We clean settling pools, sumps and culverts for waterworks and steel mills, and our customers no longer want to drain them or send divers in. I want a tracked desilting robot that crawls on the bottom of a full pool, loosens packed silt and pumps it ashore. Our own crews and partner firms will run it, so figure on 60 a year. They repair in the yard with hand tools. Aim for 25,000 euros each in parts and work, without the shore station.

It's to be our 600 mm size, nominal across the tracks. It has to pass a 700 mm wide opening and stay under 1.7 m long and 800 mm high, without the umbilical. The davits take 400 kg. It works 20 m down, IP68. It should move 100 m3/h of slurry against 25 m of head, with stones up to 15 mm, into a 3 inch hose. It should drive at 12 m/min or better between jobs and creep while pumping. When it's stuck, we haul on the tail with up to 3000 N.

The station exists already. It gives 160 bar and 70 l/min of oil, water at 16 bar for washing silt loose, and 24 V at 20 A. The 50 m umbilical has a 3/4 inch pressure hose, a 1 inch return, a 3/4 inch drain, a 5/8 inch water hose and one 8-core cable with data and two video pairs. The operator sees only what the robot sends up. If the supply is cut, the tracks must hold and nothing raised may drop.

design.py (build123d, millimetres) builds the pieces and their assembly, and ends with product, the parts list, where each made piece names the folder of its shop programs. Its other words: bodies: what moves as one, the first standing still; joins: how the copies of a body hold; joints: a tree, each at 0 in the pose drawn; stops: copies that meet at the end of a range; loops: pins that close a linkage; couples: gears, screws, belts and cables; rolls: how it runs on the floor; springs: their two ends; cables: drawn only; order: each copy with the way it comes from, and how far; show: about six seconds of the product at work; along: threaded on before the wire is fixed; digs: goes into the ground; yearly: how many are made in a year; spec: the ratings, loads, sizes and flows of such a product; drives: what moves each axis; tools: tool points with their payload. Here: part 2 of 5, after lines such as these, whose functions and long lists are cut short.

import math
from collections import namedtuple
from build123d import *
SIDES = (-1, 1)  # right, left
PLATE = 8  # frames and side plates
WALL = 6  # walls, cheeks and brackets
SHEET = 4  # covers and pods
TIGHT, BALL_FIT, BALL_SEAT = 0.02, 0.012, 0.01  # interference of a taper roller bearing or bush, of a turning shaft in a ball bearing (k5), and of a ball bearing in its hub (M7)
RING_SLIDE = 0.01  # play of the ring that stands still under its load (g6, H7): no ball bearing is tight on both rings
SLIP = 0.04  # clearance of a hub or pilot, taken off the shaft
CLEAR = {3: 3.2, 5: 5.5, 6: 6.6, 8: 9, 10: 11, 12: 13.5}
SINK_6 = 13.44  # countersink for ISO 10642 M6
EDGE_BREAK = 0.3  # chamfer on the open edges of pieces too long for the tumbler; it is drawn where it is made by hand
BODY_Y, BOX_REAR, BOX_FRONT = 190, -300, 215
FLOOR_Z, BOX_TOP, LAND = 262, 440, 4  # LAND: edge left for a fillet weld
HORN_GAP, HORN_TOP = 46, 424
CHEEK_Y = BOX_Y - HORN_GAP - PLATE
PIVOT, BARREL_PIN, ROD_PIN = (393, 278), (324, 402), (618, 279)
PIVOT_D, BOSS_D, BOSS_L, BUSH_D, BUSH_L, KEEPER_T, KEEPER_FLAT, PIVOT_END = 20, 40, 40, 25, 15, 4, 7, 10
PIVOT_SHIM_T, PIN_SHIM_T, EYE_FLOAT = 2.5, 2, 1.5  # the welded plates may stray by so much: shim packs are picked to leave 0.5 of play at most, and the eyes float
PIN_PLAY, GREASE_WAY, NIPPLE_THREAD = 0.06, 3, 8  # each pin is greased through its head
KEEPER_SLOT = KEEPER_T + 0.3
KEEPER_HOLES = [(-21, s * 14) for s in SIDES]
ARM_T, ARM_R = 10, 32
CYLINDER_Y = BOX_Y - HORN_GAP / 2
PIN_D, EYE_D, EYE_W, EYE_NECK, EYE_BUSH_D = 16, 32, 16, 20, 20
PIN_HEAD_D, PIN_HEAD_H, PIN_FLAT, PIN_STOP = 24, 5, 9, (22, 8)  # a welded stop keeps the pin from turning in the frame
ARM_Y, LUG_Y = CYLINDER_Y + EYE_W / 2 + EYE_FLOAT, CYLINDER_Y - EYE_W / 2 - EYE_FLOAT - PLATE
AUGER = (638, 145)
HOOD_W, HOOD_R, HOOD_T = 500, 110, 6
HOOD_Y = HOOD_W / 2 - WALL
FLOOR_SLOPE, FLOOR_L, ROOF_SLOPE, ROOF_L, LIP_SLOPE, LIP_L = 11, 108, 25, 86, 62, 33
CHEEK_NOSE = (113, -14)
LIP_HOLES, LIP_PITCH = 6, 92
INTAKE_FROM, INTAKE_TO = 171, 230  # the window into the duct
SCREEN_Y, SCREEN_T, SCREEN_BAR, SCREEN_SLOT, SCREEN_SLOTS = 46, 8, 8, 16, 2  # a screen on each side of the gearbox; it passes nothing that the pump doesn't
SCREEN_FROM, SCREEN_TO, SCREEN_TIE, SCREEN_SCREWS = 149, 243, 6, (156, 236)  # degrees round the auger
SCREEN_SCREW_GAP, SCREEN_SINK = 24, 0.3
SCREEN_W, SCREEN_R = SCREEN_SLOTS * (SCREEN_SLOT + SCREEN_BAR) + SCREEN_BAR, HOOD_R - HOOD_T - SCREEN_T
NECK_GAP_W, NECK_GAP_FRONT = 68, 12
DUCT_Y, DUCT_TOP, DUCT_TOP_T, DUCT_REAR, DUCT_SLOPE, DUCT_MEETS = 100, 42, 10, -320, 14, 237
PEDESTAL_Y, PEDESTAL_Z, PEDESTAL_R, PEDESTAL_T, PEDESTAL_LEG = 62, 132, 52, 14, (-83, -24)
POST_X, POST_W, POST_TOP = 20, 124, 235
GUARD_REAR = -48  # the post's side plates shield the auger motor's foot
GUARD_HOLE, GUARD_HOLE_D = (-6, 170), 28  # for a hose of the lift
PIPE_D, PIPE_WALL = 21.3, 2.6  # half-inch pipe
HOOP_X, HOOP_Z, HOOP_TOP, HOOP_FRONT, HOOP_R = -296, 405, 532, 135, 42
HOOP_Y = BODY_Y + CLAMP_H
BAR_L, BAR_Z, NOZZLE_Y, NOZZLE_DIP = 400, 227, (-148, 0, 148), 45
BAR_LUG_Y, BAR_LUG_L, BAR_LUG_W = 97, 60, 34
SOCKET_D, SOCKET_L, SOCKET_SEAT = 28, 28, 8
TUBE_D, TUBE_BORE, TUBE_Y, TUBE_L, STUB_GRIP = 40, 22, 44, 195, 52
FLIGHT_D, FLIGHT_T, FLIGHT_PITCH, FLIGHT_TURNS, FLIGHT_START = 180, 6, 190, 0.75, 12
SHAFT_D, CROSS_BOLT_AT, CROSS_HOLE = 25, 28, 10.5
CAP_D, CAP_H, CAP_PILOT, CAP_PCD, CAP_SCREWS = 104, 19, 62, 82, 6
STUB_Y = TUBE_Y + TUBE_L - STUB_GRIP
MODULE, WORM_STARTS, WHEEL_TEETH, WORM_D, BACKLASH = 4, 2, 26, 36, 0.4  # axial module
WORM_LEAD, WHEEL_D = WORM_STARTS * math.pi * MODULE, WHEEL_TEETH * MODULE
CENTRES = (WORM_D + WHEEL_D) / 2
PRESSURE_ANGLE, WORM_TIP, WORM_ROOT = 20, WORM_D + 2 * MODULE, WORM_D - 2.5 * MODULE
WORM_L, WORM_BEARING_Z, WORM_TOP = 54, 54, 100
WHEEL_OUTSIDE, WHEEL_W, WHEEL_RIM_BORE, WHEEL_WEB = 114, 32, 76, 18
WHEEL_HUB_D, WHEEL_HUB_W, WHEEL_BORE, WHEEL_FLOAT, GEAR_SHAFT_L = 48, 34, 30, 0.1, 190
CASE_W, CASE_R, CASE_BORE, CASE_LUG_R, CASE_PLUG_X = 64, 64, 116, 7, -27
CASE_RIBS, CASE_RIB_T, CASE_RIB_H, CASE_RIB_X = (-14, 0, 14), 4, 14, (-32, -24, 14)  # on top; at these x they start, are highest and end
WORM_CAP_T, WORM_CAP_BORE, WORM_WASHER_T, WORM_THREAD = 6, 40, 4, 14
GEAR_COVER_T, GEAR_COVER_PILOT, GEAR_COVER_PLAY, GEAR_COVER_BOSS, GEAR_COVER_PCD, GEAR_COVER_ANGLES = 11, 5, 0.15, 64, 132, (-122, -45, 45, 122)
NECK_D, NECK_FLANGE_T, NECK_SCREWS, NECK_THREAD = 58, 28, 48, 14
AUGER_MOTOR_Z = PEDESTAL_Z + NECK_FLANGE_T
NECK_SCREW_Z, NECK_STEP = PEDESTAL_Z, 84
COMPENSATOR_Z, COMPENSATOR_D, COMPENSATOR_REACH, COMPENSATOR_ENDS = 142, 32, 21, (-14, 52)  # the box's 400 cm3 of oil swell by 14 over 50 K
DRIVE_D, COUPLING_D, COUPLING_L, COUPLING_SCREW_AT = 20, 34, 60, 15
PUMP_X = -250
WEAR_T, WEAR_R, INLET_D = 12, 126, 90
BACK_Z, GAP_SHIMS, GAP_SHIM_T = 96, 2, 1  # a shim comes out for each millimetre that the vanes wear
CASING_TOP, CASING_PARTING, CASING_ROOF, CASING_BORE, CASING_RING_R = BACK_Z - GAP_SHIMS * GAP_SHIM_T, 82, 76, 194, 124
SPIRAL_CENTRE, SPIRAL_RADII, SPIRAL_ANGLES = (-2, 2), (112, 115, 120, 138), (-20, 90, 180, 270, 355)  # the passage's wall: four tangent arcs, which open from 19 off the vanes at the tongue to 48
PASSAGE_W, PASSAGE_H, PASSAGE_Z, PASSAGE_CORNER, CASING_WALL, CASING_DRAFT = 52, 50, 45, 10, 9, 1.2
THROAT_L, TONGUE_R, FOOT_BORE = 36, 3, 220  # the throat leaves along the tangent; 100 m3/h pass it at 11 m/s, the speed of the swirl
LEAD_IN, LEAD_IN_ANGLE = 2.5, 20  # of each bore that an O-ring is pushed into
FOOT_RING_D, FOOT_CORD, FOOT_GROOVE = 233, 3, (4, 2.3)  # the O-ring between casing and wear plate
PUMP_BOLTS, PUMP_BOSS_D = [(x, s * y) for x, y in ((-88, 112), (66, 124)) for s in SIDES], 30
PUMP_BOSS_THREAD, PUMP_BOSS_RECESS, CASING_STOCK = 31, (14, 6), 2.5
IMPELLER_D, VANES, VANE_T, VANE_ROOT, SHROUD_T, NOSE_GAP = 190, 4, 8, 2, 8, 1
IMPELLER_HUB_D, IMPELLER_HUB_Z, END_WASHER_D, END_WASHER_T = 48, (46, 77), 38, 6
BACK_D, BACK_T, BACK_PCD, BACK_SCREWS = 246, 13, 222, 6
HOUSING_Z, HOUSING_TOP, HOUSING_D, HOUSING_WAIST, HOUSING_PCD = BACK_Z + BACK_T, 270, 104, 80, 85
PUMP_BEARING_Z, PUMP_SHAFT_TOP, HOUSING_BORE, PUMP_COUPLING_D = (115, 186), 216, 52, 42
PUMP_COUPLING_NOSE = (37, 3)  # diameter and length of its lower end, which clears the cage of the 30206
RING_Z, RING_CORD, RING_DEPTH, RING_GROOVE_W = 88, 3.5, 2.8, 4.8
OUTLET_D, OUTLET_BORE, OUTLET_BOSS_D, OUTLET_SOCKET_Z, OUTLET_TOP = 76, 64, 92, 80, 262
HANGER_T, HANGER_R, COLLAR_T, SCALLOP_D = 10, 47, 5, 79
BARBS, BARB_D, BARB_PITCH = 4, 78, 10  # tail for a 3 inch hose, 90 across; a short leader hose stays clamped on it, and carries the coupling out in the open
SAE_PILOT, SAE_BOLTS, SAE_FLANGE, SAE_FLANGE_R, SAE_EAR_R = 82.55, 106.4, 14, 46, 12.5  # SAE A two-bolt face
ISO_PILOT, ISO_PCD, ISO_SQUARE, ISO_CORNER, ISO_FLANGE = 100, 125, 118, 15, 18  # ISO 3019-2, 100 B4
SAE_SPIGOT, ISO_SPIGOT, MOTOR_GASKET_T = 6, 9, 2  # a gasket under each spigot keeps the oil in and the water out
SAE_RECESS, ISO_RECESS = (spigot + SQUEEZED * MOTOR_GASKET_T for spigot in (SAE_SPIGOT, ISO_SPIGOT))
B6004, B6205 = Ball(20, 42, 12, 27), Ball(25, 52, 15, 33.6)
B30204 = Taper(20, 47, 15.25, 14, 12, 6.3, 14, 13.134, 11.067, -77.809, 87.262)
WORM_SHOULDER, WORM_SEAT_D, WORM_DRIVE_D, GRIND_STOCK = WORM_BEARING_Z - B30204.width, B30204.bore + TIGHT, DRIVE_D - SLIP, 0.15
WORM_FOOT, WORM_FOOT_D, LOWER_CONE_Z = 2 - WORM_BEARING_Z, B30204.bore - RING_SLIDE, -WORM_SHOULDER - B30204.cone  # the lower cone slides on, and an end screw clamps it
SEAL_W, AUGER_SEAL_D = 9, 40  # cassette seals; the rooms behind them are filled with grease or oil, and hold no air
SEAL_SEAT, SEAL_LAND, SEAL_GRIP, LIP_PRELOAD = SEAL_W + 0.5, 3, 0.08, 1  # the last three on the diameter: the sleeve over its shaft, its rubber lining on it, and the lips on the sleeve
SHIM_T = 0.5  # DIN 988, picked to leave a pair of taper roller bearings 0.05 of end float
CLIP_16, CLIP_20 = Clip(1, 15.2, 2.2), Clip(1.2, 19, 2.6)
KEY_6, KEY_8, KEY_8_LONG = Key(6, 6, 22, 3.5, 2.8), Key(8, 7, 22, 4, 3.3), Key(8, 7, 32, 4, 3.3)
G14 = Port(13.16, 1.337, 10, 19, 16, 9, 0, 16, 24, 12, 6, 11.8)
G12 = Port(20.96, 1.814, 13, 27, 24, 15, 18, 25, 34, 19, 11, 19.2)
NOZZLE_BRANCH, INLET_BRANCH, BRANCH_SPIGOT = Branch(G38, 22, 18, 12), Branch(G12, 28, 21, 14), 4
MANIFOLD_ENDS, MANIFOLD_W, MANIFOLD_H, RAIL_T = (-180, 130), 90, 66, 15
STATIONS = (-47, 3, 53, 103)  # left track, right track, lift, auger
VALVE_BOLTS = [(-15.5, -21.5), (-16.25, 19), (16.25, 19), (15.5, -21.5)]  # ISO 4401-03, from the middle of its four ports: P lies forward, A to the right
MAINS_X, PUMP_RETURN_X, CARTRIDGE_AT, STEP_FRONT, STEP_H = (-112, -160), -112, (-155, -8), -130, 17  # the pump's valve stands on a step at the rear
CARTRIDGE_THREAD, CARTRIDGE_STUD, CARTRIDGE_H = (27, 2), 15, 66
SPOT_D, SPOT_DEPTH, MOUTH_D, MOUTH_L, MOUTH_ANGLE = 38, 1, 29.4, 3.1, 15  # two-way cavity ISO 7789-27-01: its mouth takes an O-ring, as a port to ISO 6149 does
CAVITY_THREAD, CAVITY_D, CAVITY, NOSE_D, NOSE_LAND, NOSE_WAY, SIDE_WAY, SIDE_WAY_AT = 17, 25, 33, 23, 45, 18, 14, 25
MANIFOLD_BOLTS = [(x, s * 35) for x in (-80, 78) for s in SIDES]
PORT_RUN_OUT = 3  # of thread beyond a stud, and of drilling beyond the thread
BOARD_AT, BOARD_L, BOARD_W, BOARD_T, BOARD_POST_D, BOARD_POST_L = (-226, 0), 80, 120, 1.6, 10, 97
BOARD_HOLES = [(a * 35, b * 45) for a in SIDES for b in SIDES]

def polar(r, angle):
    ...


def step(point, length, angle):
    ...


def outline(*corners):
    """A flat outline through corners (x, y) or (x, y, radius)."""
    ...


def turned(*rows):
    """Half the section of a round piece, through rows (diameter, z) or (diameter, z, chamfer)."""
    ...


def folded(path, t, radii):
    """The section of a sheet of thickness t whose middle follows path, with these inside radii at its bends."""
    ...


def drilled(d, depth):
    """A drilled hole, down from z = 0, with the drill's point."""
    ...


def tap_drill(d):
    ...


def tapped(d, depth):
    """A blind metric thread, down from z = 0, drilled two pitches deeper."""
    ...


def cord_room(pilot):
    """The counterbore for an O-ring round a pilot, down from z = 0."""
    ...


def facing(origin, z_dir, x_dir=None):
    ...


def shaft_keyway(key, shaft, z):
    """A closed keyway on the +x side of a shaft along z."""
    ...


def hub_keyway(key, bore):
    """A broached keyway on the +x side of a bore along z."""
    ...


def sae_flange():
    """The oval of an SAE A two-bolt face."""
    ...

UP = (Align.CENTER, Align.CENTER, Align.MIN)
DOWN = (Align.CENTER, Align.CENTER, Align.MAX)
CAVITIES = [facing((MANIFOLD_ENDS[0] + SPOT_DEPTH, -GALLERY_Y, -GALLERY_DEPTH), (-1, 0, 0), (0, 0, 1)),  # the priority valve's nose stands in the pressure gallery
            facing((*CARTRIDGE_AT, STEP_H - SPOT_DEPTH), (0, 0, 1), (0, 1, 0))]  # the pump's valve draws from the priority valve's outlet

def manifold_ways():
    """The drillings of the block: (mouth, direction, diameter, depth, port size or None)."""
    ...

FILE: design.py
def cavity_cones():
    """The seat of the mouth's O-ring, and the lead-in of the nose's, as rows of a turned section."""
    seat = MOUTH_D - 2 * MOUTH_L * math.tan(math.radians(MOUTH_ANGLE))
    return ([(MOUTH_D, 0), (seat, -MOUTH_L), (CAVITY_D, -MOUTH_L - (seat - CAVITY_D) / 2)],
            [(CAVITY_D, -CAVITY), (NOSE_D, -CAVITY - (CAVITY_D - NOSE_D) / 2 / math.tan(math.radians(LEAD_IN_ANGLE)))])


def cartridge_cavity():
    """Down from its spot face. The land for the nose is fine bored, H8, in the set-up that cuts mouth and thread."""
    seat, lead = cavity_cones()
    with BuildPart() as cavity:
        revolve(turned((0, SPOT_DEPTH), (SPOT_D, SPOT_DEPTH), (SPOT_D, 0), *seat, *lead, (NOSE_D, -NOSE_LAND), (0, -NOSE_LAND)), Axis.Z)
        Cylinder(CARTRIDGE_THREAD[0] / 2, CAVITY_THREAD, align=DOWN)
    return cavity.part


def make_manifold():
    with BuildPart() as block:
        with Locations((sum(MANIFOLD_ENDS) / 2, 0)):
            Box(MANIFOLD_ENDS[1] - MANIFOLD_ENDS[0], MANIFOLD_W, MANIFOLD_H, align=DOWN)
        with Locations(((MANIFOLD_ENDS[0] + STEP_FRONT) / 2, 0)):
            Box(STEP_FRONT - MANIFOLD_ENDS[0], MANIFOLD_W, STEP_H, align=UP)
        with Locations(*CAVITIES):
            add(cartridge_cavity(), mode=Mode.SUBTRACT)
        for mouth, way, d, depth, size in manifold_ways():
            with Locations(facing(mouth - way, -way)):
                add(drilled(d, depth + 1), mode=Mode.SUBTRACT)
                if size:
                    Cylinder(size.thread / 2, 1 + size.stud + PORT_RUN_OUT, align=DOWN, mode=Mode.SUBTRACT)
        with Locations(*[(x + dx, dy) for x in STATIONS for dx, dy in VALVE_BOLTS]):
            add(tapped(5, 10), mode=Mode.SUBTRACT)
        with Locations(*MANIFOLD_BOLTS):
            CounterBoreHole(CLEAR[8] / 2, 7.5, 11)
    return block.part


def make_valve_board():
    with BuildPart() as board:
        Box(BOARD_L, BOARD_W, BOARD_T, align=UP)
        with Locations(*BOARD_HOLES):
            Hole(CLEAR[3] / 2)
    return board.part


# ---------------------------------------------------------------- water pipes

def make_water_hoop():
    corners = [(HOOP_FRONT, HOOP_Z), (HOOP_X, HOOP_Z), (HOOP_X, HOOP_TOP)]
    path = [(x, -HOOP_Y, z) for x, z in corners] + [(x, HOOP_Y, z) for x, z in corners[::-1]]
    with BuildPart() as hoop:
        with BuildLine() as line:
            FilletPolyline(*path, radius=HOOP_R)
        with BuildSketch(Plane(path[0], z_dir=(1, 0, 0))):
            Circle(PIPE_D / 2)
            Circle(PIPE_D / 2 - PIPE_WALL, mode=Mode.SUBTRACT)
        sweep(path=line.line)
        with Locations(facing((HOOP_X, 0, HOOP_TOP), (-1, 0, 0))):
            Cylinder(INLET_BRANCH.hole / 2, PIPE_D, align=UP, mode=Mode.SUBTRACT)
    return hoop.part


def make_spray_bar():
    with BuildPart() as bar:
        Cylinder(PIPE_D / 2, BAR_L)
        Hole(PIPE_D / 2 - PIPE_WALL)
        with Locations(*[facing((0, 0, y), (1, 0, 0)) for y in NOZZLE_Y]):
            Cylinder(NOZZLE_BRANCH.hole / 2, PIPE_D, align=UP, mode=Mode.SUBTRACT)
    return bar.part


def make_pipe_socket():
    """Weld socket, G1/2."""
    end = SOCKET_L - SOCKET_SEAT
    with BuildPart() as socket:
        revolve(turned((PIPE_D + 0.3, -SOCKET_SEAT), (SOCKET_D, -SOCKET_SEAT, 1), (SOCKET_D, end, 1), (G12.thread, end), (G12.thread, end - G12.stud - 3), (G12.drill, end - G12.stud - 3), (G12.drill, 0), (PIPE_D + 0.3, 0)), Axis.Z)
    return socket.part


def weld_branch(size, d, length, hole):
    spigot, floor = hole - 0.2, length - size.stud - 5
    with BuildPart() as branch:
        revolve(turned((size.bore, -BRANCH_SPIGOT), (spigot, -BRANCH_SPIGOT), (spigot, 0), (d, 0), (d, length, 0.5), (size.thread, length), (size.thread, length - size.stud - 2), (size.drill, length - size.stud - 2),
                       (size.drill, floor), (size.bore, floor)), Axis.Z)
    return branch.part


def make_pipe_branch():
    return weld_branch(*NOZZLE_BRANCH)


def make_inlet_branch():
    return weld_branch(*INLET_BRANCH)


# ---------------------------------------------------------------- hood and lift

def from_auger(point):
    return point[0] - AUGER[0], point[1] - AUGER[1]


def hood_line(r):
    """The hood's section at radius r: cutting edge, where the roll starts and ends, and the roof's front corner."""
    low, high = polar(r, -90 - FLOOR_SLOPE), polar(r, 90 + ROOF_SLOPE)
    return step(low, FLOOR_L, -FLOOR_SLOPE), low, high, step(high, ROOF_L + r - HOOD_R, ROOF_SLOPE)


def hood_outline(r):
    edge, low, high, corner = hood_line(r)
    with BuildSketch() as flat:
        with BuildLine():
            ThreePointArc(low, (-r, 0), high)
            Polyline(high, corner, CHEEK_NOSE, edge, low)
        make_face()
    return flat.sketch


def make_hood_cheek(stock=0):
    """stock: what is left in the cap's hole, to be bored in line with the other cheek's after welding."""
    with BuildPart() as cheek:
        extrude(hood_outline(HOOD_R + 2), WALL, dir=(0, 0, 1))
        fillet(cheek.edges().filter_by(Axis.Z).filter_by(lambda e: e.center().X > 0), 3)
        Hole(CAP_PILOT / 2 - stock)
        with PolarLocations(CAP_PCD / 2, CAP_SCREWS):
            Hole(6 / 2)
    return cheek.part


def lip_holes():
    """The row of holes in the hood's lip: z points out of the lip."""
    x, z = step(step(hood_line(HOOD_R - HOOD_T / 2)[3], LIP_L / 2, -LIP_SLOPE), HOOD_T / 2, 90 - LIP_SLOPE)
    out = polar(1, 90 - LIP_SLOPE)
    return [facing((x, y, z), (out[0], 0, out[1])) for y in ((k - (LIP_HOLES - 1) / 2) * LIP_PITCH for k in range(LIP_HOLES))]


def sector(start, end):
    """Corners round the hood's roll between two angles."""
    return [polar(HOOD_R - 25, start), polar(HOOD_R + 40, start), polar(HOOD_R + 40, end), polar(HOOD_R - 25, end)]


def hood_shell_blank():
    r = HOOD_R - HOOD_T / 2
    edge, low, high, corner = hood_line(r)
    with BuildPart() as shell:
        with BuildSketch(Plane.XZ):
            with BuildLine():
                Line(edge, low)
                ThreePointArc(low, (-r, 0), high)
                FilletPolyline(high, corner, step(corner, LIP_L, -LIP_SLOPE), radius=PLATE + HOOD_T / 2)
            trace(line_width=HOOD_T)
        extrude(amount=HOOD_Y, both=True)
        extrude(Plane.XZ * outline(*sector(INTAKE_FROM, INTAKE_TO)), DUCT_Y - HOOD_T, both=True, mode=Mode.SUBTRACT)
        front = [step(polar(d, 90 + ROOF_SLOPE), NECK_GAP_FRONT, ROOF_SLOPE) for d in (r - 20, r + 40)]
        extrude(Plane.XZ * outline(*front, *sector(0, INTAKE_FROM + 1)[2:]), NECK_GAP_W / 2, both=True, mode=Mode.SUBTRACT)
        with Locations(*lip_holes()):
            Hole(CLEAR[6] / 2, HOOD_T + 1)
    return shell.part


def screen_slots():
    """Each slot's z, and the angles at which it starts and ends; a tie across the middle braces the bars."""
    middle = (INTAKE_FROM + INTAKE_TO) / 2
    return [((k - (SCREEN_SLOTS - 1) / 2) * (SCREEN_SLOT + SCREEN_BAR), *angles) for k in range(SCREEN_SLOTS) for angles in ((INTAKE_FROM, middle - SCREEN_TIE / 2), (middle + SCREEN_TIE / 2, INTAKE_TO))]


SCREEN_HOLES = [facing((*polar(SCREEN_R + SCREEN_SINK, angle), s * SCREEN_SCREW_GAP / 2), (*polar(-1, angle), 0)) for angle in SCREEN_SCREWS for s in SIDES]


def make_intake_screen():
    """Rolled wear plate, about the auger's axis z. It lies on the inside of the hood, so that stones press it onto its seat"""
    with BuildPart() as screen:
        revolve(Rot(0, 0, SCREEN_FROM) * turned(*[(2 * r, s * SCREEN_W / 2) for r, s in ((SCREEN_R, -1), (SCREEN_R + SCREEN_T, -1), (SCREEN_R + SCREEN_T, 1), (SCREEN_R, 1))]), Axis.Z, SCREEN_TO - SCREEN_FROM)
        for z, start, end in screen_slots():
            extrude(Pos(0, 0, z) * outline(*sector(start, end)), SCREEN_SLOT / 2, both=True, mode=Mode.SUBTRACT)
        with Locations(*SCREEN_HOLES):
            CounterSinkHole(CLEAR[6] / 2, SINK_6 / 2, 2 * SCREEN_T, counter_sink_angle=90)
    return screen.part


def screen_threads():
    """The tapped holes for both screens, on the hood's inside."""
    return on(upright(SCREEN_Y + SCREEN_W / 2, 0), *[hole * Pos(0, 0, SCREEN_SINK - SCREEN_T) for hole in SCREEN_HOLES])


def make_hood_shell():
    with BuildPart() as shell:
        add(hood_shell_blank())
        ends = shell.faces().filter_by(lambda f: math.isclose(f.area, 2 * HOOD_Y * HOOD_T, abs_tol=1))  # of floor and lip
        chamfer(ends.edges().filter_by(Axis.Y), EDGE_BREAK)
        with Locations(*lip_holes()):
            CounterSinkHole(CLEAR[6] / 2, CLEAR[6] / 2 + EDGE_BREAK, HOOD_T, counter_sink_angle=90)
        with Locations(*screen_threads()):
            Hole(6 / 2, 2 * HOOD_T)
    return shell.part


def make_lift_arm():
    (px, pz), (rx, rz) = from_auger(PIVOT), from_auger(ROD_PIN)
    with BuildPart() as arm:
        with BuildSketch():
            add(outline((px - ARM_R, pz + ARM_R, 30), (px + 20, pz + ARM_R, 40), (-140, 135, 150), (-60, 135, 25), (rx - 16, rz + 22, 16), (rx + 18, rz + 22, 18), (rx + 34, 115),
                        (-60, 0), (-105, -5), (-137, 38, 120), (-185, 81, 120), (px - ARM_R, pz - ARM_R + 9, 26)))
            add(hood_outline(HOOD_R), mode=Mode.SUBTRACT)
        extrude(amount=ARM_T)
        with Locations((px, pz)):
            Hole(BOSS_D / 2 + 0.1)
        with Locations((rx, rz)):
            Hole(PIN_D / 2)
    return arm.part


def make_rod_lug():
    rx, rz = from_auger(ROD_PIN)
    with BuildPart() as lug:
        with BuildSketch():
            add(outline((rx - 55, 65), (rx - 18, rz + 22, 16), (rx + 18, rz + 22, 18), (rx + 34, 115)))
            add(hood_outline(HOOD_R), mode=Mode.SUBTRACT)
        extrude(amount=PLATE)
        with Locations((rx, rz)):
            Hole(PIN_D / 2)
    return lug.part


def make_pivot_boss(stock=0):
    """stock: what is left in its bore, to be reamed in line with the other boss's after welding."""
    end, seat = BOSS_L / 2, BUSH_D - 2 * stock
    with BuildPart() as boss:
        revolve(turned((seat, -end, 0.5 + stock), (BOSS_D, -end, 1), (BOSS_D, end, 1), (seat, end, 0.5 + stock)), Axis.Z)
    return boss.part


def grease_ways(top, middle):
    """From a nipple in the pin's end to the middle of its bearing, and out at both sides."""
    with BuildPart() as ways:
        with Locations((0, 0, top)):
            add(tapped(6, NIPPLE_THREAD))
            add(drilled(GREASE_WAY + 1, top - middle + 2))
        with Locations(facing((0, 0, middle), (1, 0, 0))):
            Cylinder(GREASE_WAY / 2, 2 * PIVOT_D)
    return ways.part


def pivot_pin_blank(stock=0):
    d, grip = PIVOT_D - PIN_PLAY + 2 * stock, BODY_Y - CHEEK_Y
    with BuildPart() as pin:
        revolve(turned((0, -grip), (d, -grip, 1.5 + stock), (d, PIVOT_END, 1 + stock), (0, PIVOT_END)), Axis.Z)
    return pin.part


def make_pivot_pin():
    """The keeper lies in a flat slot, so that the pin turns in the bushes and not in the frame."""
    with BuildPart() as pin:
        add(pivot_pin_blank())
        with Locations((-KEEPER_FLAT, 0, 0)):
            Box(PIVOT_D, 2 * PIVOT_D, KEEPER_SLOT, align=(Align.MAX, Align.CENTER, Align.MIN), mode=Mode.SUBTRACT)
        add(grease_ways(PIVOT_END, CYLINDER_Y - BODY_Y), mode=Mode.SUBTRACT)
    return pin.part


def make_pin_keeper():
    edge = -KEEPER_FLAT - 0.2
    with BuildPart() as keeper:
        extrude(outline((edge, -23, 2), (edge, 23, 2), (-30, 23, 8), (-30, -23, 8)), KEEPER_T)
        with Locations(*KEEPER_HOLES):
            Hole(CLEAR[6] / 2)
    return keeper.part


def headed_pin_blank(grip, stock=0):
    d, groove, end = PIN_D - PIN_PLAY + 2 * stock, -grip - PIN_SHIM_T - 0.2, -grip - PIN_SHIM_T - 5
    with BuildPart() as pin:
        revolve(turned((0, PIN_HEAD_H), (PIN_HEAD_D, PIN_HEAD_H, 1), (PIN_HEAD_D, 0), (d, 0), (d, groove), (CLIP_16.groove, groove), (CLIP_16.groove, groove - CLIP_16.t - 0.1), (d, groove - CLIP_16.t - 0.1),
                       (d, end, 1 + stock), (0, end)), Axis.Z)
    return pin.part


def headed_pin(outer, inner):
    """It passes plates whose far faces lie at these y; the flat of its head is on -x."""
    with BuildPart() as pin:
        add(headed_pin_blank(outer - inner))
        with Locations((-PIN_FLAT, 0, 0)):
            Box(PIN_HEAD_D, PIN_HEAD_D, PIN_HEAD_H, align=(Align.MAX, Align.CENTER, Align.MIN), mode=Mode.SUBTRACT)
        add(grease_ways(PIN_HEAD_H, CYLINDER_Y - outer), mode=Mode.SUBTRACT)
    return pin.part


def make_barrel_pin():
    return headed_pin(BODY_Y, CHEEK_Y)


def make_rod_pin():
    return headed_pin(ARM_Y + ARM_T, LUG_Y)


def make_pin_stop():
    with BuildPart() as stop:
        with Locations((-PIN_FLAT - 0.4, 0)):
            Box(PIN_STOP[1], PIN_STOP[0], SHEET, align=(Align.MAX, Align.CENTER, Align.MIN))
    return stop.part


def make_eye_spacer():
    length = (HORN_GAP - EYE_W) / 2 - EYE_FLOAT
    with BuildPart() as spacer:
        revolve(turned((PIN_D + 0.5, 0), (25, 0, 0.5), (25, length, 0.5), (PIN_D + 0.5, length)), Axis.Z)
    return spacer.part


def duct_floor_line():
    """The duct's underside: where it meets the hood, and its rear corner."""
    x, z = polar(HOOD_R, DUCT_MEETS)
    return (x, z), (DUCT_REAR, z + (x - DUCT_REAR) * math.tan(math.radians(DUCT_SLOPE)))


def make_duct_side():
    front, corner = duct_floor_line()
    top = DUCT_TOP - DUCT_TOP_T
    with BuildPart() as side:
        with BuildSketch():
            add(outline((DUCT_REAR - 2 * LAND, top), (corner[0] - 2 * LAND, corner[1] - HOOD_T, 14), (front[0], front[1] - 7), (front[0] + 10, front[1] + 8), (front[0] + 10, top)))
            Circle(HOOD_R, mode=Mode.SUBTRACT)
        extrude(amount=HOOD_T)
    return side.part


def make_duct_floor():
    front, corner = duct_floor_line()
    front = step(front, HOOD_T / 2, -90 - DUCT_SLOPE)
    x = DUCT_REAR - HOOD_T / 2
    knee = (x, front[1] + (front[0] - x) * math.tan(math.radians(DUCT_SLOPE)))
    with BuildPart() as floor:
        extrude(Plane.XZ * folded([(x, DUCT_TOP - DUCT_TOP_T), knee, front], HOOD_T, [PLATE]), DUCT_Y - HOOD_T, both=True)
    return floor.part


def make_duct_top():
    """About the pump's axis."""
    rear, front = LAND - WEAR_R, -PUMP_X - math.sqrt(HOOD_R**2 - (DUCT_TOP - DUCT_TOP_T) ** 2)
    (_, narrow), (x, wide) = ((x, y + PUMP_BOSS_D / 2) for x, y in PUMP_BOLTS[1::2])
    half = [(rear, narrow, 20), (x - 45, narrow, 20), (x - 20, wide, 20), (x + 20, wide, 20), (front, DUCT_Y + LAND)]
    with BuildPart() as top:
        extrude(outline(*[(x, -y, *r) for x, y, *r in half], *half[::-1]), -DUCT_TOP_T)
        Hole(INLET_D / 2 + 5)
        with Locations(*PUMP_BOLTS):
            Hole(CLEAR[10] / 2)
    return top.part


def make_pedestal_leg():
    (rear, front), top = PEDESTAL_LEG, PEDESTAL_Z - PEDESTAL_T
    with BuildPart() as leg:
        with BuildSketch():
            add(outline((rear, top), (rear, 0), (front, 0), (front, top)))
            add(hood_outline(HOOD_R), mode=Mode.SUBTRACT)
        extrude(amount=WALL)
    return leg.part


def make_pedestal_top(stock=0):
    """stock: what is faced off after welding, in the set-up that bores the cheeks, so that the auger's four bearings lie in line."""
    heel, side = PEDESTAL_LEG[0] + CENTRES - LAND, PEDESTAL_Y + WALL + LAND
    half = [(-PEDESTAL_R, 22, 30), (heel, side, 6), (PEDESTAL_R, side, 6)]
    with BuildPart() as top:
        extrude(Pos(0, 0, -PEDESTAL_T) * outline(*[(x, -y, r) for x, y, r in half], *half[::-1]), PEDESTAL_T + stock)
        Hole(NECK_STEP / 2 + 0.5)
        with GridLocations(0, SAE_BOLTS, 1, 2):
            Hole(12 / 2)
    return top.part


def roof_z(x):
    """The top of the hood's roof."""
    return (HOOD_R + x * math.sin(math.radians(ROOF_SLOPE))) / math.cos(math.radians(ROOF_SLOPE))


def make_spray_post():
    with BuildPart() as post:
        extrude(outline((-POST_W / 2, roof_z(POST_X)), (POST_W / 2, roof_z(POST_X)), (POST_W / 2, POST_TOP, 4), (-POST_W / 2, POST_TOP, 4)), WALL)
    return post.part


def make_post_guard():
    """Welded to post and roof once the pedestal is faced."""
    front, heel, low = POST_X - WALL, PEDESTAL_R - CENTRES + LAND, PEDESTAL_Z + LAND
    with BuildPart() as guard:
        extrude(outline((heel, roof_z(heel)), (front, roof_z(front)), (front, POST_TOP - LAND), (GUARD_REAR, POST_TOP - 3 * LAND, 12), (GUARD_REAR, low, 4), (heel, low, 3)), WALL)
        with Locations(GUARD_HOLE):
            Hole(GUARD_HOLE_D / 2)
    return guard.part


def make_bar_lug():
    """About the spray bar's axis, with its arm to the rear."""
    ring, tip = BAR_LUG_W / 2, BAR_LUG_L - 9
    with BuildPart() as lug:
        extrude(outline((ring, -ring - 6, 4), (ring, ring, 10), (-BAR_LUG_L, ring - 7, 7), (-BAR_LUG_L, ring - 25, 7), (-ring, ring - 25, 4), (-ring, -ring - 6, 4)), WALL)
        Hole(PIPE_D / 2 + 0.15)
        with Locations((-tip, 1)):  # for a hose tie
            Hole(CLEAR[6] / 2)
    return lug.part


# ---------------------------------------------------------------- auger and its gearbox

TUBE_HOLES = [facing((0, 0, CROSS_BOLT_AT), (0, 1, 0)), facing((0, 0, TUBE_L - CROSS_BOLT_AT), (1, 0, 0), (0, 1, 0))]


def auger_tube_blank(bore):
    lead = (SHAFT_D - bore) / 2 + 0.5
    with BuildPart() as tube:
        revolve(turned((bore, 0, lead), (TUBE_D, 0, 0.5), (TUBE_D, TUBE_L, 0.5), (bore, TUBE_L, lead)), Axis.Z)
    return tube.part


def make_auger_tube():
    """Reamed right through once its flight is welded on, so that both shafts lie in line."""
    with BuildPart() as tube:
        add(auger_tube_blank(SHAFT_D))
        with Locations(*TUBE_HOLES):
            Hole(CROSS_HOLE / 2)
    return tube.part


def flight_face(side, inner, outer):
    """The flight's face in a plane through its axis: where it is steep, the sheet stands thicker along the axis."""
    rise = FLIGHT_PITCH / 2 / math.pi
    radii = [inner * (outer / inner) ** (k / 6) for k in range(7)]
    return [(r, side * FLIGHT_T / 2 * math.hypot(1, rise / r)) for r in radii]


def make_right_hand_flight():
    """Three quarters of a turn, pressed from a split ring."""
    upper, lower = (flight_face(s, TUBE_D / 2 + 0.2, FLIGHT_D / 2) for s in (1, -1))
    with BuildPart() as flight:
        with BuildSketch(Plane.XZ):
            with BuildLine():
                Spline(*upper)
                Spline(*lower)
                Line(upper[0], lower[0])
                Line(upper[-1], lower[-1])
            make_face()
        sweep(path=Edge.make_helix(FLIGHT_PITCH, FLIGHT_PITCH * FLIGHT_TURNS, TUBE_D), is_frenet=True)
    return flight.part


def make_left_hand_flight():
    with BuildPart() as flight:
        add(make_right_hand_flight())
        mirror(about=Plane.XZ, mode=Mode.REPLACE)
    return flight.part


def make_stub_shaft():
    """It slides in its bearing, so that the gearbox alone locates the auger."""
    end, d = HOOD_W / 2 + B6205.width - STUB_Y, SHAFT_D - TIGHT
    with BuildPart() as stub:
        revolve(turned((0, 0), (d, 0, 1), (d, end, 1), (0, end)), Axis.Z)
        with Locations(Pos(0, 0, TUBE_Y - STUB_Y) * TUBE_HOLES[1]):
            Hole(CROSS_HOLE / 2)
    return stub.part


def make_bearing_cap():
    """On the cheek's outer face; a seal and a 6205 bearing go in from the inside."""
    seat, mouth, pilot = B6205.outside - BALL_SEAT, -SEAL_W - 1, CAP_PILOT - SLIP
    with BuildPart() as cap:
        revolve(turned((seat, mouth, 0.5), (pilot, mouth, 1), (pilot, 0), (CAP_D, 0), (CAP_D, CAP_H, 2), (0, CAP_H), (0, B6205.width + 1), (44, B6205.width + 1), (44, B6205.width), (seat, B6205.width)), Axis.Z)
        with Locations((0, 0, CAP_H)), PolarLocations(CAP_PCD / 2, CAP_SCREWS):
            CounterBoreHole(CLEAR[6] / 2, 5.5, 5)
    return cap.part


GEAR_COVER_HOLES = [polar(GEAR_COVER_PCD / 2, a) for a in GEAR_COVER_ANGLES]
NECK_HOLES = [(a * NECK_SCREWS / 2, b * NECK_SCREWS / 2) for a in SIDES for b in SIDES]
COMPENSATOR_PORT = facing((SAE_FLANGE_R - 1, 0, COMPENSATOR_Z), (1, 0, 0), (0, 1, 0))


def lugged(*more):
    """The gearbox's round outline with a lug at each cover screw, blended for a 16 mm cutter."""
    with BuildSketch() as flat:
        Circle(CASE_R)
        with Locations(*GEAR_COVER_HOLES):
            Circle(CASE_LUG_R)
        for shape in more:
            add(shape)
        fillet([v for v in flat.vertices() if abs(math.hypot(v.X, v.Y) - CASE_R) < 0.01 and abs(v.X) > 1 and abs(v.Y) > 1], 9)
    return flat.sketch


def case_outline():
    rear, front = -CENTRES - CASE_W / 2, CASE_RIB_X[-1] + LAND
    return lugged(outline((0, -CASE_R), (front + 10, CASE_R - 10), (front, CASE_R, 6), (rear, CASE_R), (rear, -CASE_R)))


def case_rib():
    start, crest, end = CASE_RIB_X
    return outline((-CENTRES, 0), (-CENTRES, CASE_R), (start, CASE_R, 9), (crest, CASE_R + CASE_RIB_H, 4), (end, CASE_R), (end, 0))


def make_gear_case():
    """The wheel's axis is z. The worm's bore runs right through along y, and both cups slide in it."""
    with BuildPart() as case:
        extrude(case_outline(), CASE_W / 2, both=True)
        for z in CASE_RIBS:
            extrude(Pos(0, 0, z) * case_rib(), CASE_RIB_T / 2, both=True)
        Hole(CASE_BORE / 2)
        with Locations(*[facing((0, 0, s * CASE_W / 2), (0, 0, s)) for s in SIDES]):
            add(cord_room(CASE_BORE), mode=Mode.SUBTRACT)
        with Locations(facing((-CENTRES, 0, 0), (0, 1, 0), (-1, 0, 0))):
            Hole((B30204.outside + RING_SLIDE) / 2)
        with Locations(*[facing((-CENTRES, s * CASE_R, 0), (0, s, 0), (1, 0, 0)) for s in SIDES]):
            add(cord_room(B30204.outside), mode=Mode.SUBTRACT)
            with GridLocations(NECK_SCREWS, NECK_SCREWS, 2, 2):
                add(tapped(6, NECK_THREAD), mode=Mode.SUBTRACT)
        with Locations(*[facing((x, y, s * CASE_W / 2), (0, 0, s)) for s in SIDES for x, y in GEAR_COVER_HOLES]):
            add(tapped(6, 12), mode=Mode.SUBTRACT)
        with Locations(facing((CASE_PLUG_X, -CASE_R, 0), (0, -1, 0))):  # drain plug
            Cylinder(G14.thread / 2, CASE_R / 2, align=DOWN, mode=Mode.SUBTRACT)
    return case.part


def worm_cap_outline():
    with BuildSketch() as flat:
        RectangleRounded(CASE_W, CASE_W, (CASE_W - NECK_SCREWS) / 2)
    return flat.sketch


def worm_cap_blank():
    pilot, cup, corners = B30204.outside - SLIP, CASE_R - WORM_BEARING_Z, CASE_W + 21
    with BuildPart() as cap:
        revolve(turned((0, -WORM_CAP_T), (corners, -WORM_CAP_T), (corners, 0), (pilot, 0), (pilot, cup, 0.5), (WORM_CAP_BORE, cup), (WORM_CAP_BORE, 0), (0, 0)), Axis.Z)
    return cap.part


def make_worm_cap():
    """It carries the lower cup. With cap and end screw off, the lower bearing slides out, the worm screws up out of the mesh, and the wheel is free."""
    with BuildPart() as cap:
        add(worm_cap_blank())
        extrude(worm_cap_outline(), CASE_R, both=True, mode=Mode.INTERSECT)
        with Locations(facing((0, 0, -WORM_CAP_T), (0, 0, -1))), GridLocations(NECK_SCREWS, NECK_SCREWS, 2, 2):
            CounterSinkHole(CLEAR[6] / 2, SINK_6 / 2, counter_sink_angle=90)
    return cap.part

def gear_cover_blank():
    """It slides over its bearing, which is pressed on the wheel's shaft."""
    pilot, inner, seat = CASE_BORE - GEAR_COVER_PLAY, (WHEEL_HUB_W - CASE_W) / 2, B6205.outside + RING_SLIDE
    outside = GEAR_COVER_PCD + 2 * CASE_LUG_R + 1
    with BuildPart() as cover:
        revolve(turned((seat, inner, 0.5), (GEAR_COVER_BOSS, inner, 1), (GEAR_COVER_BOSS, -GEAR_COVER_PILOT), (pilot, -GEAR_COVER_PILOT, 1), (pilot, 0), (outside, 0), (outside, GEAR_COVER_T),
                       (SHAFT_D + 2, GEAR_COVER_T), (SHAFT_D + 2, SEAL_SEAT), (AUGER_SEAL_D, SEAL_SEAT), (AUGER_SEAL_D, WHEEL_FLOAT), (seat, WHEEL_FLOAT)), Axis.Z)
    return cover.part


def make_gear_cover():
    with BuildPart() as cover:
        add(gear_cover_blank())
        extrude(lugged(), CASE_W, both=True, mode=Mode.INTERSECT)
        with Locations(*GEAR_COVER_HOLES):
            Hole(CLEAR[6] / 2)
    return cover.part


def worm_blank(stock=0):
    """stock: what is left on the bearing seats and the drive end, to be ground off after hardening."""
    shoulder, end = WORM_SHOULDER, WORM_L / 2
    foot, seat, drive = (d + 2 * stock for d in (WORM_FOOT_D, WORM_SEAT_D, WORM_DRIVE_D))
    with BuildPart() as blank:
        revolve(turned((0, WORM_FOOT), (foot, WORM_FOOT, 1 + stock), (foot, -shoulder), (25, -shoulder), (25, -end), (WORM_TIP, -end, 4), (WORM_TIP, end, 4), (25, end), (25, shoulder), (seat, shoulder),
                       (seat, WORM_BEARING_Z), (drive, WORM_BEARING_Z), (drive, WORM_TOP, 1 + stock), (0, WORM_TOP)), Axis.Z)
    return blank.part


def half_gap(d):
    """Half the width of the worm's groove at a diameter."""
    return WORM_LEAD / WORM_STARTS / 4 + (d - WORM_D) / 2 * math.tan(math.radians(PRESSURE_ANGLE))


def make_worm():
    """Two starts, right-handed."""
    tip, root = WORM_TIP, WORM_ROOT
    gap = Plane.XZ * outline((root / 2, -half_gap(root)), (tip / 2 + 1, -half_gap(tip + 2)), (tip / 2 + 1, half_gap(tip + 2)), (root / 2, half_gap(root)))
    with BuildPart() as turn:
        sweep(gap, Edge.make_helix(WORM_LEAD, WORM_LEAD, WORM_D / 2), is_frenet=True)
    with BuildPart() as worm:
        add(worm_blank())
        for start in range(WORM_STARTS):
            for k in range(-2, 2):
                with Locations(Pos(0, 0, k * WORM_LEAD) * Rot(0, 0, 360 * start / WORM_STARTS)):
                    add(turn.part, mode=Mode.SUBTRACT)
        add(shaft_keyway(KEY_6, DRIVE_D, WORM_TOP - COUPLING_SCREW_AT), mode=Mode.SUBTRACT)
        with Locations(facing((0, 0, WORM_FOOT), (0, 0, -1))):
            add(tapped(8, WORM_THREAD), mode=Mode.SUBTRACT)
    return worm.part


def wheel_gap(z):
    """The room that the worm's thread sweeps in the wheel at a height z, as a hob cuts it: a tooth gap on +x."""
    hob = WORM_TIP / 2 + MODULE / 4
    root, flanks = CENTRES - math.sqrt(hob**2 - z**2), ([], [])
    for r in (root + (WHEEL_OUTSIDE / 2 + 1 - root) * share for share in (0.001, 0.15, 0.35, 0.55, 0.8, 1)):
        swept, reach = [], math.acos(root / r)
        for angle in (reach * k / 40 for k in range(-40, 41)):
            depth, along = CENTRES - r * math.cos(angle), r * math.sin(angle)
            half = WORM_LEAD / WORM_STARTS / 2 - half_gap(2 * math.hypot(depth, z)) + BACKLASH / 2
            swept += [angle - (along - WORM_LEAD * math.atan2(z, depth) / math.tau + s * half) / (WHEEL_D / 2) for s in SIDES]
        for flank, angle in zip(flanks, (min(swept), max(swept))):
            flank.append(polar(r, math.degrees(angle)))
    with BuildSketch() as gap:
        with BuildLine():
            for flank in flanks:
                Spline(*flank)
            for end in (0, -1):
                Line(flanks[0][end], flanks[1][end])
        make_face()
    return Pos(0, 0, z) * gap.sketch.face()


def make_worm_wheel():
    """Its throated teeth wrap the worm, and bear on it along a line."""
    throat, side, hub, web = WORM_D / 2 - MODULE, WHEEL_W / 2, WHEEL_HUB_W / 2, WHEEL_WEB / 2
    half = [(WHEEL_BORE, hub, 0.5), (WHEEL_HUB_D, hub, 4), (WHEEL_HUB_D, web), (WHEEL_RIM_BORE, web), (WHEEL_RIM_BORE, side, 1), (WHEEL_OUTSIDE, side)]
    with BuildPart() as gap:
        loft([wheel_gap((side + 0.5) * k / 3) for k in range(-3, 4)])
    with BuildPart() as wheel:
        revolve(turned(*half, *[(d, -z, *c) for d, z, *c in half[::-1]]), Axis.Z)
        Torus(CENTRES, throat, mode=Mode.SUBTRACT)
        with PolarLocations(0, WHEEL_TEETH, start_angle=180 / WHEEL_TEETH):
            add(gap.part, mode=Mode.SUBTRACT)
        with PolarLocations(0, 2):
            add(hub_keyway(KEY_8_LONG, WHEEL_BORE), mode=Mode.SUBTRACT)
    return wheel.part


def make_gear_shaft():
    half = [(WHEEL_BORE - SLIP, WHEEL_HUB_W / 2, 0.5), (B6205.bore + BALL_FIT, WHEEL_HUB_W / 2), (B6205.bore + BALL_FIT, TUBE_Y - 1), (SHAFT_D - SLIP, TUBE_Y - 1), (SHAFT_D - SLIP, GEAR_SHAFT_L / 2, 1), (0, GEAR_SHAFT_L / 2)]
    with BuildPart() as shaft:
        revolve(turned(*[(d, -z, *c) for d, z, *c in half[::-1]], *half), Axis.Z)
        with PolarLocations(0, 2):
            add(shaft_keyway(KEY_8_LONG, WHEEL_BORE, 0), mode=Mode.SUBTRACT)
        with Locations(*[facing((0, 0, s * (TUBE_Y + CROSS_BOLT_AT)), (0, 1, 0)) for s in SIDES]):
            Hole(CROSS_HOLE / 2)
    return shaft.part


def gear_neck_blank():
    pilot, foot, recess = B30204.outside - SLIP - TIGHT, WORM_BEARING_Z + SHIM_T, AUGER_MOTOR_Z - SAE_RECESS
    flange = SAE_BOLTS + 2 * SAE_EAR_R + 0.6
    with BuildPart() as neck:
        revolve(turned((40, foot), (pilot, foot, 0.5), (pilot, CASE_R), (NECK_D, CASE_R), (NECK_D, PEDESTAL_Z - 8), (NECK_STEP, PEDESTAL_Z - 8, 1), (NECK_STEP, PEDESTAL_Z), (flange, PEDESTAL_Z),
                       (flange, AUGER_MOTOR_Z), (SAE_PILOT, AUGER_MOTOR_Z, 0.5), (SAE_PILOT, recess), (40, recess)), Axis.Z)
    return neck.part


def make_gear_neck():
    """Holds the worm's upper bearing down, and carries the motor on an SAE A face."""
    recess = AUGER_MOTOR_Z - SAE_RECESS
    with BuildPart() as neck:
        add(gear_neck_blank())
        extrude(sae_flange(), AUGER_MOTOR_Z + 1, mode=Mode.INTERSECT)
        with GridLocations(0, SAE_BOLTS, 1, 2):
            Hole(CLEAR[12] / 2)
        with Locations((0, 0, recess)), GridLocations(NECK_SCREWS, NECK_SCREWS, 2, 2):
            CounterBoreHole(CLEAR[6] / 2, 5.5, recess - NECK_SCREW_Z)
        with Locations(COMPENSATOR_PORT):  # on a spot face; with the head raised it is the top of the oil room
            Cylinder(9.5, 2, align=UP, mode=Mode.SUBTRACT)
            Cylinder(G14.thread / 2, G14.stud + PORT_RUN_OUT, align=DOWN, mode=Mode.SUBTRACT)
            Cylinder(G14.drill / 2, SAE_FLANGE_R, align=DOWN, mode=Mode.SUBTRACT)
    return neck.part


def motor_gasket(bore, outside):
    with BuildPart() as gasket:
        Cylinder(outside / 2, MOTOR_GASKET_T, align=UP)
        Hole(bore / 2)
    return gasket.part


def make_auger_motor_gasket():
    """It covers the neck's four screws."""
    return motor_gasket(41, SAE_PILOT - 1)


def make_pump_motor_gasket():
    return motor_gasket(ISO_PILOT - 16, ISO_PILOT - 1)


def sleeve_coupling(bore, outside, key, nose=None):
    foot = [(nose[0], 0, 0.5), nose, (outside, nose[1], 1)] if nose else [(outside, 0, 1)]
    with BuildPart() as sleeve:
        revolve(turned((bore, 0, 0.5), *foot, (outside, COUPLING_L, 1), (bore, COUPLING_L, 0.5)), Axis.Z)
        add(hub_keyway(key, bore), mode=Mode.SUBTRACT)
        with Locations(facing((0, 0, COUPLING_SCREW_AT), (-1, 0, 0))):
            Cylinder(6 / 2, outside, align=UP, mode=Mode.SUBTRACT)
    return sleeve.part


def make_coupling():
    return sleeve_coupling(DRIVE_D, COUPLING_D, KEY_6)


def make_pump_coupling():
    return sleeve_coupling(SHAFT_D, PUMP_COUPLING_D, KEY_8, PUMP_COUPLING_NOSE)


# ---------------------------------------------------------------- slurry pump

def spiral_centres():
    centres = [SPIRAL_CENTRE]
    for before, radius, angle in zip(SPIRAL_RADII, SPIRAL_RADII[1:], SPIRAL_ANGLES[1:]):
        centres.append(step(centres[-1], before - radius, angle))
    return centres


SPIRAL_END, ELBOW_R = SPIRAL_ANGLES[-1], CASING_PARTING - PASSAGE_Z
THROAT_AT = step(spiral_centres()[-1], SPIRAL_RADII[-1] - PASSAGE_W / 2, SPIRAL_END)
ELBOW_AT, OUTLET_AT = (step(THROAT_AT, length, SPIRAL_END + 90) for length in (THROAT_L, THROAT_L + ELBOW_R))
OUTLET_R, OUTLET_ANGLE = math.hypot(*OUTLET_AT), math.degrees(math.atan2(*OUTLET_AT[::-1]))
ELBOW = Plane((*ELBOW_AT, CASING_PARTING), (*polar(1, SPIRAL_END), 0), (*polar(1, SPIRAL_END - 90), 0))  # across the throat's end; the elbow turns about its x
HOUSING_BOLTS = [polar(HOUSING_PCD / 2, 45 + 90 * k) for k in range(4)]
MOTOR_BOLTS = [polar(ISO_PCD / 2, 90 * k) for k in range(4)]
BACK_BOLTS = [polar(BACK_PCD / 2, OUTLET_ANGLE + 360 * (k - 0.5) / BACK_SCREWS) for k in range(BACK_SCREWS)]  # the first two hold the outlet too


def pump_lugs(body, blend):
    """An outline with a lug at each of the pump's bolts."""
    with BuildSketch() as flat:
        add(body)
        for x, y in PUMP_BOLTS:
            with Locations((0.8 * x, 0.8 * y)):
                SlotCenterToCenter(0.4 * math.hypot(x, y), PUMP_BOSS_D, rotation=math.degrees(math.atan2(y, x)))
        fillet([v for v in flat.vertices() if body.distance_to(v) < 0.01 and min(v.distance_to(corner) for corner in body.vertices()) > 0.01], blend)
    return flat.sketch


def make_wear_plate():
    with BuildSketch() as disc:
        Circle(WEAR_R)
    with BuildPart() as plate:
        extrude(pump_lugs(disc.sketch, 6), WEAR_T)
        Hole(INLET_D / 2)
        with Locations(*PUMP_BOLTS):
            Hole(CLEAR[10] / 2)
    return plate.part


def volute_outline():
    """At the parting: round behind, and following spiral and throat in front."""
    *_, back, front = spiral_centres()
    small, large = (r + CASING_WALL for r in SPIRAL_RADII[-2:])
    split_at, end = SPIRAL_ANGLES[-2], step(ELBOW_AT, LAND, SPIRAL_END + 90)
    with BuildSketch() as flat:
        with BuildLine():
            drum = CenterArc(back, small, OUTLET_ANGLE, split_at - OUTLET_ANGLE)
            scroll = CenterArc(front, large, split_at, SPIRAL_END - split_at)
            Polyline(scroll @ 1, step(end, PASSAGE_W / 2 + CASING_WALL, SPIRAL_END), end, drum @ 0)
        make_face()
    return pump_lugs(flat.sketch, 5)


def volute_outside():
    """The casing as cast, without its passage; stock stands on its two faces."""
    deep, high = CASING_PARTING - WEAR_T + CASING_STOCK, CASING_TOP + CASING_STOCK
    wide = PASSAGE_W / 2 + CASING_WALL - 0.5
    narrow = wide - deep * math.tan(math.radians(CASING_DRAFT))
    with BuildPart() as boss:
        revolve(turned((0, PASSAGE_Z - 5), (PASSAGE_W - 2, PASSAGE_Z - 5), (OUTLET_BOSS_D - 1, CASING_PARTING - 6), (OUTLET_BOSS_D, CASING_PARTING), (OUTLET_BOSS_D - 1, high), (0, high)), Axis.Z)
    with BuildPart() as body:
        extrude(Pos(0, 0, CASING_PARTING) * volute_outline(), deep, dir=(0, 0, -1))
        draft(body.faces().filter_by(Axis.Z, reverse=True), Plane.XY.offset(CASING_PARTING), -CASING_DRAFT)
        revolve(turned((0, CASING_PARTING), (2 * CASING_RING_R + 1, CASING_PARTING), (2 * CASING_RING_R, high), (0, high)), Axis.Z)
        revolve(ELBOW * outline((-wide, 0), (-narrow, -deep, PASSAGE_CORNER + CASING_WALL), (narrow, -deep, PASSAGE_CORNER + CASING_WALL), (wide, 0)), Axis(ELBOW.origin, ELBOW.x_dir), 90)
        with Locations(OUTLET_AT):
            add(boss.part)
    return body.part


def volute_passage(stock=0):
    """Spiral, throat and swept elbow have one section. stock: what stands in the back plate's bore."""
    low, high = WEAR_T - CASING_STOCK, CASING_TOP + CASING_STOCK
    with BuildSketch() as section:
        RectangleRounded(PASSAGE_W, PASSAGE_H, PASSAGE_CORNER)
    with BuildPart() as room:
        revolve(turned((0, low), (FOOT_BORE, low), (FOOT_BORE, PASSAGE_Z), (CASING_BORE - 2 * stock, PASSAGE_Z), (CASING_BORE - 2 * stock, high), (0, high)), Axis.Z)
        for centre, radius, start, end in zip(spiral_centres(), SPIRAL_RADII, SPIRAL_ANGLES, SPIRAL_ANGLES[1:]):
            revolve(Pos(*centre) * Rot(0, 0, start) * (Plane.XZ * Pos(radius - PASSAGE_W / 2, PASSAGE_Z) * section.sketch), Axis((*centre, 0), (0, 0, 1)), end - start)
        throat = ELBOW * Pos(0, -ELBOW_R) * section.sketch
        extrude(throat, THROAT_L)
        revolve(throat, Axis(ELBOW.origin, ELBOW.x_dir), 90)
        fillet(room.edges().filter_by(Axis.Z).sort_by_distance((*OUTLET_AT, PASSAGE_Z))[0], TONGUE_R)
        with Locations((*OUTLET_AT, CASING_PARTING)):
            Cylinder(OUTLET_BORE / 2 + 1, high - CASING_PARTING, align=UP)
    return room.part


def lead_in(d):
    """The cone at the mouth of a bore, as rows of a turned section down from z = 0."""
    return [(d + 2 * LEAD_IN * math.tan(math.radians(LEAD_IN_ANGLE)), 0), (d, -LEAD_IN)]


def ring_bore(d, depth):
    with BuildPart() as bore:
        revolve(turned((0, 0), *lead_in(d), (d, -depth), (0, -depth)), Axis.Z)
    return bore.part


def make_volute():
    width, depth = FOOT_GROOVE
    with BuildPart() as casing:
        add(volute_outside())
        add(volute_passage(), mode=Mode.SUBTRACT)
        split(bisect_by=Plane.XY.offset(WEAR_T))
        split(bisect_by=Plane.XY.offset(CASING_TOP), keep=Keep.BOTTOM)
        for at, d in (((0, 0), CASING_BORE), (OUTLET_AT, OUTLET_D)):
            with Locations((*at, CASING_TOP)):
                add(ring_bore(d, CASING_TOP - OUTLET_SOCKET_Z), mode=Mode.SUBTRACT)
        with Locations((0, 0, WEAR_T)):
            add(flat_ring(FOOT_RING_D - width, FOOT_RING_D + width, depth), mode=Mode.SUBTRACT)
        with Locations(*[facing((x, y, WEAR_T), (0, 0, -1)) for x, y in PUMP_BOLTS]):
            Hole(tap_drill(10) / 2)
            Hole(10 / 2, PUMP_BOSS_THREAD)
            add(drilled(*PUMP_BOSS_RECESS), mode=Mode.SUBTRACT)
        with Locations(*[(x, y, CASING_TOP) for x, y in BACK_BOLTS]):
            add(tapped(8, 14), mode=Mode.SUBTRACT)
    return casing.part


def make_gap_shim():
    with BuildPart() as shim:
        add(flat_ring(CASING_BORE + 3, BACK_D, GAP_SHIM_T))  # the back plate's O-ring passes it freely
        with Locations(OUTLET_AT):
            Hole(SCALLOP_D / 2)
        with Locations(*BACK_BOLTS):
            Hole(CLEAR[8] / 2)
    return shim.part


def ring_groove(d):
    """The groove for an O-ring on a spigot that goes into a bore d, as rows of a turned section from below."""
    low, high = (RING_Z + s * RING_GROOVE_W / 2 for s in SIDES)
    return [(d - 0.3, low), (d - 2 * RING_DEPTH, low), (d - 2 * RING_DEPTH, high), (d - 0.3, high)]


def make_outlet_hanger():
    """About the pump's axis, with the outlet on +x; it lies on the back plate, under two of its bolts."""
    x, y = polar(BACK_PCD / 2, 180 / BACK_SCREWS)
    half = [(x - 14, y + 16, 12), (x + 12, y + 16, 12), (OUTLET_R + HANGER_R, 30, HANGER_R - 2)]
    with BuildPart() as hanger:
        extrude(outline(*[(x, -y, r) for x, y, r in half], *half[::-1]), HANGER_T)
        with Locations((OUTLET_R, 0)):
            Hole(OUTLET_D / 2 + 0.1)
        with Locations(*[(x, s * y) for s in SIDES]):
            Hole(CLEAR[8] / 2)
    return hanger.part


def make_outlet_pipe():
    """A straight riser. Its foot seals in the casing at any height that the shims give, its collar is welded on the hanger, and its top is a barbed hose tail."""
    low, collar, d = OUTLET_SOCKET_Z + GAP_SHIMS * GAP_SHIM_T + 0.5, HOUSING_Z + HANGER_T, OUTLET_D - 0.3
    barbs = [row for k in range(BARBS, 0, -1) for z in [OUTLET_TOP - k * BARB_PITCH] for row in ((d, z - 3), (BARB_D, z - 1), (BARB_D, z))]
    with BuildPart() as pipe:
        revolve(turned((OUTLET_BORE, low), (d, low, 1), *ring_groove(OUTLET_D), (d, collar), (BARB_D, collar), (BARB_D, collar + COLLAR_T), (d, collar + COLLAR_T + 2), *barbs, (d - 1, OUTLET_TOP), (OUTLET_BORE, OUTLET_TOP)), Axis.Z)
    return pipe.part


def impeller_casting(stock=0):
    """Semi-open, with backward-curved vanes; stock stands on the faces that are turned."""
    shroud, ends = CASING_ROOF - 2, [polar(42, 0), polar(IMPELLER_D / 2 - VANE_T / 2 - VANE_ROOT - 0.5, -76)]
    with BuildSketch() as vane:
        SlotArc(Edge.make_three_point_arc(ends[0], polar(66, -42), ends[1]), VANE_T)
    with BuildPart() as impeller:
        with BuildSketch(Plane.XY.offset(WEAR_T + NOSE_GAP - stock)):
            with PolarLocations(0, VANES):
                add(vane.sketch)
        extrude(amount=shroud - SHROUD_T - WEAR_T - NOSE_GAP + stock)
        low, high = IMPELLER_HUB_Z
        revolve(turned((0, low - stock), (IMPELLER_HUB_D - 8, low - stock), (IMPELLER_HUB_D - 8, shroud - SHROUD_T, 8), (IMPELLER_D, shroud - SHROUD_T), (IMPELLER_D, shroud),
                       (IMPELLER_HUB_D, shroud, 1.5), (IMPELLER_HUB_D, high + stock), (0, high + stock)), Axis.Z)
        fillet([edge for edge in impeller.edges().filter_by(GeomType.CIRCLE) if abs(edge.arc_center.Z - shroud + SHROUD_T) < 0.01 and edge.arc_center.X ** 2 + edge.arc_center.Y ** 2 > 1], VANE_ROOT)
    return impeller.part


def make_impeller():
    with BuildPart() as impeller:
        add(impeller_casting())
        Hole(SHAFT_D / 2)
        add(hub_keyway(KEY_8, SHAFT_D), mode=Mode.SUBTRACT)
    return impeller.part
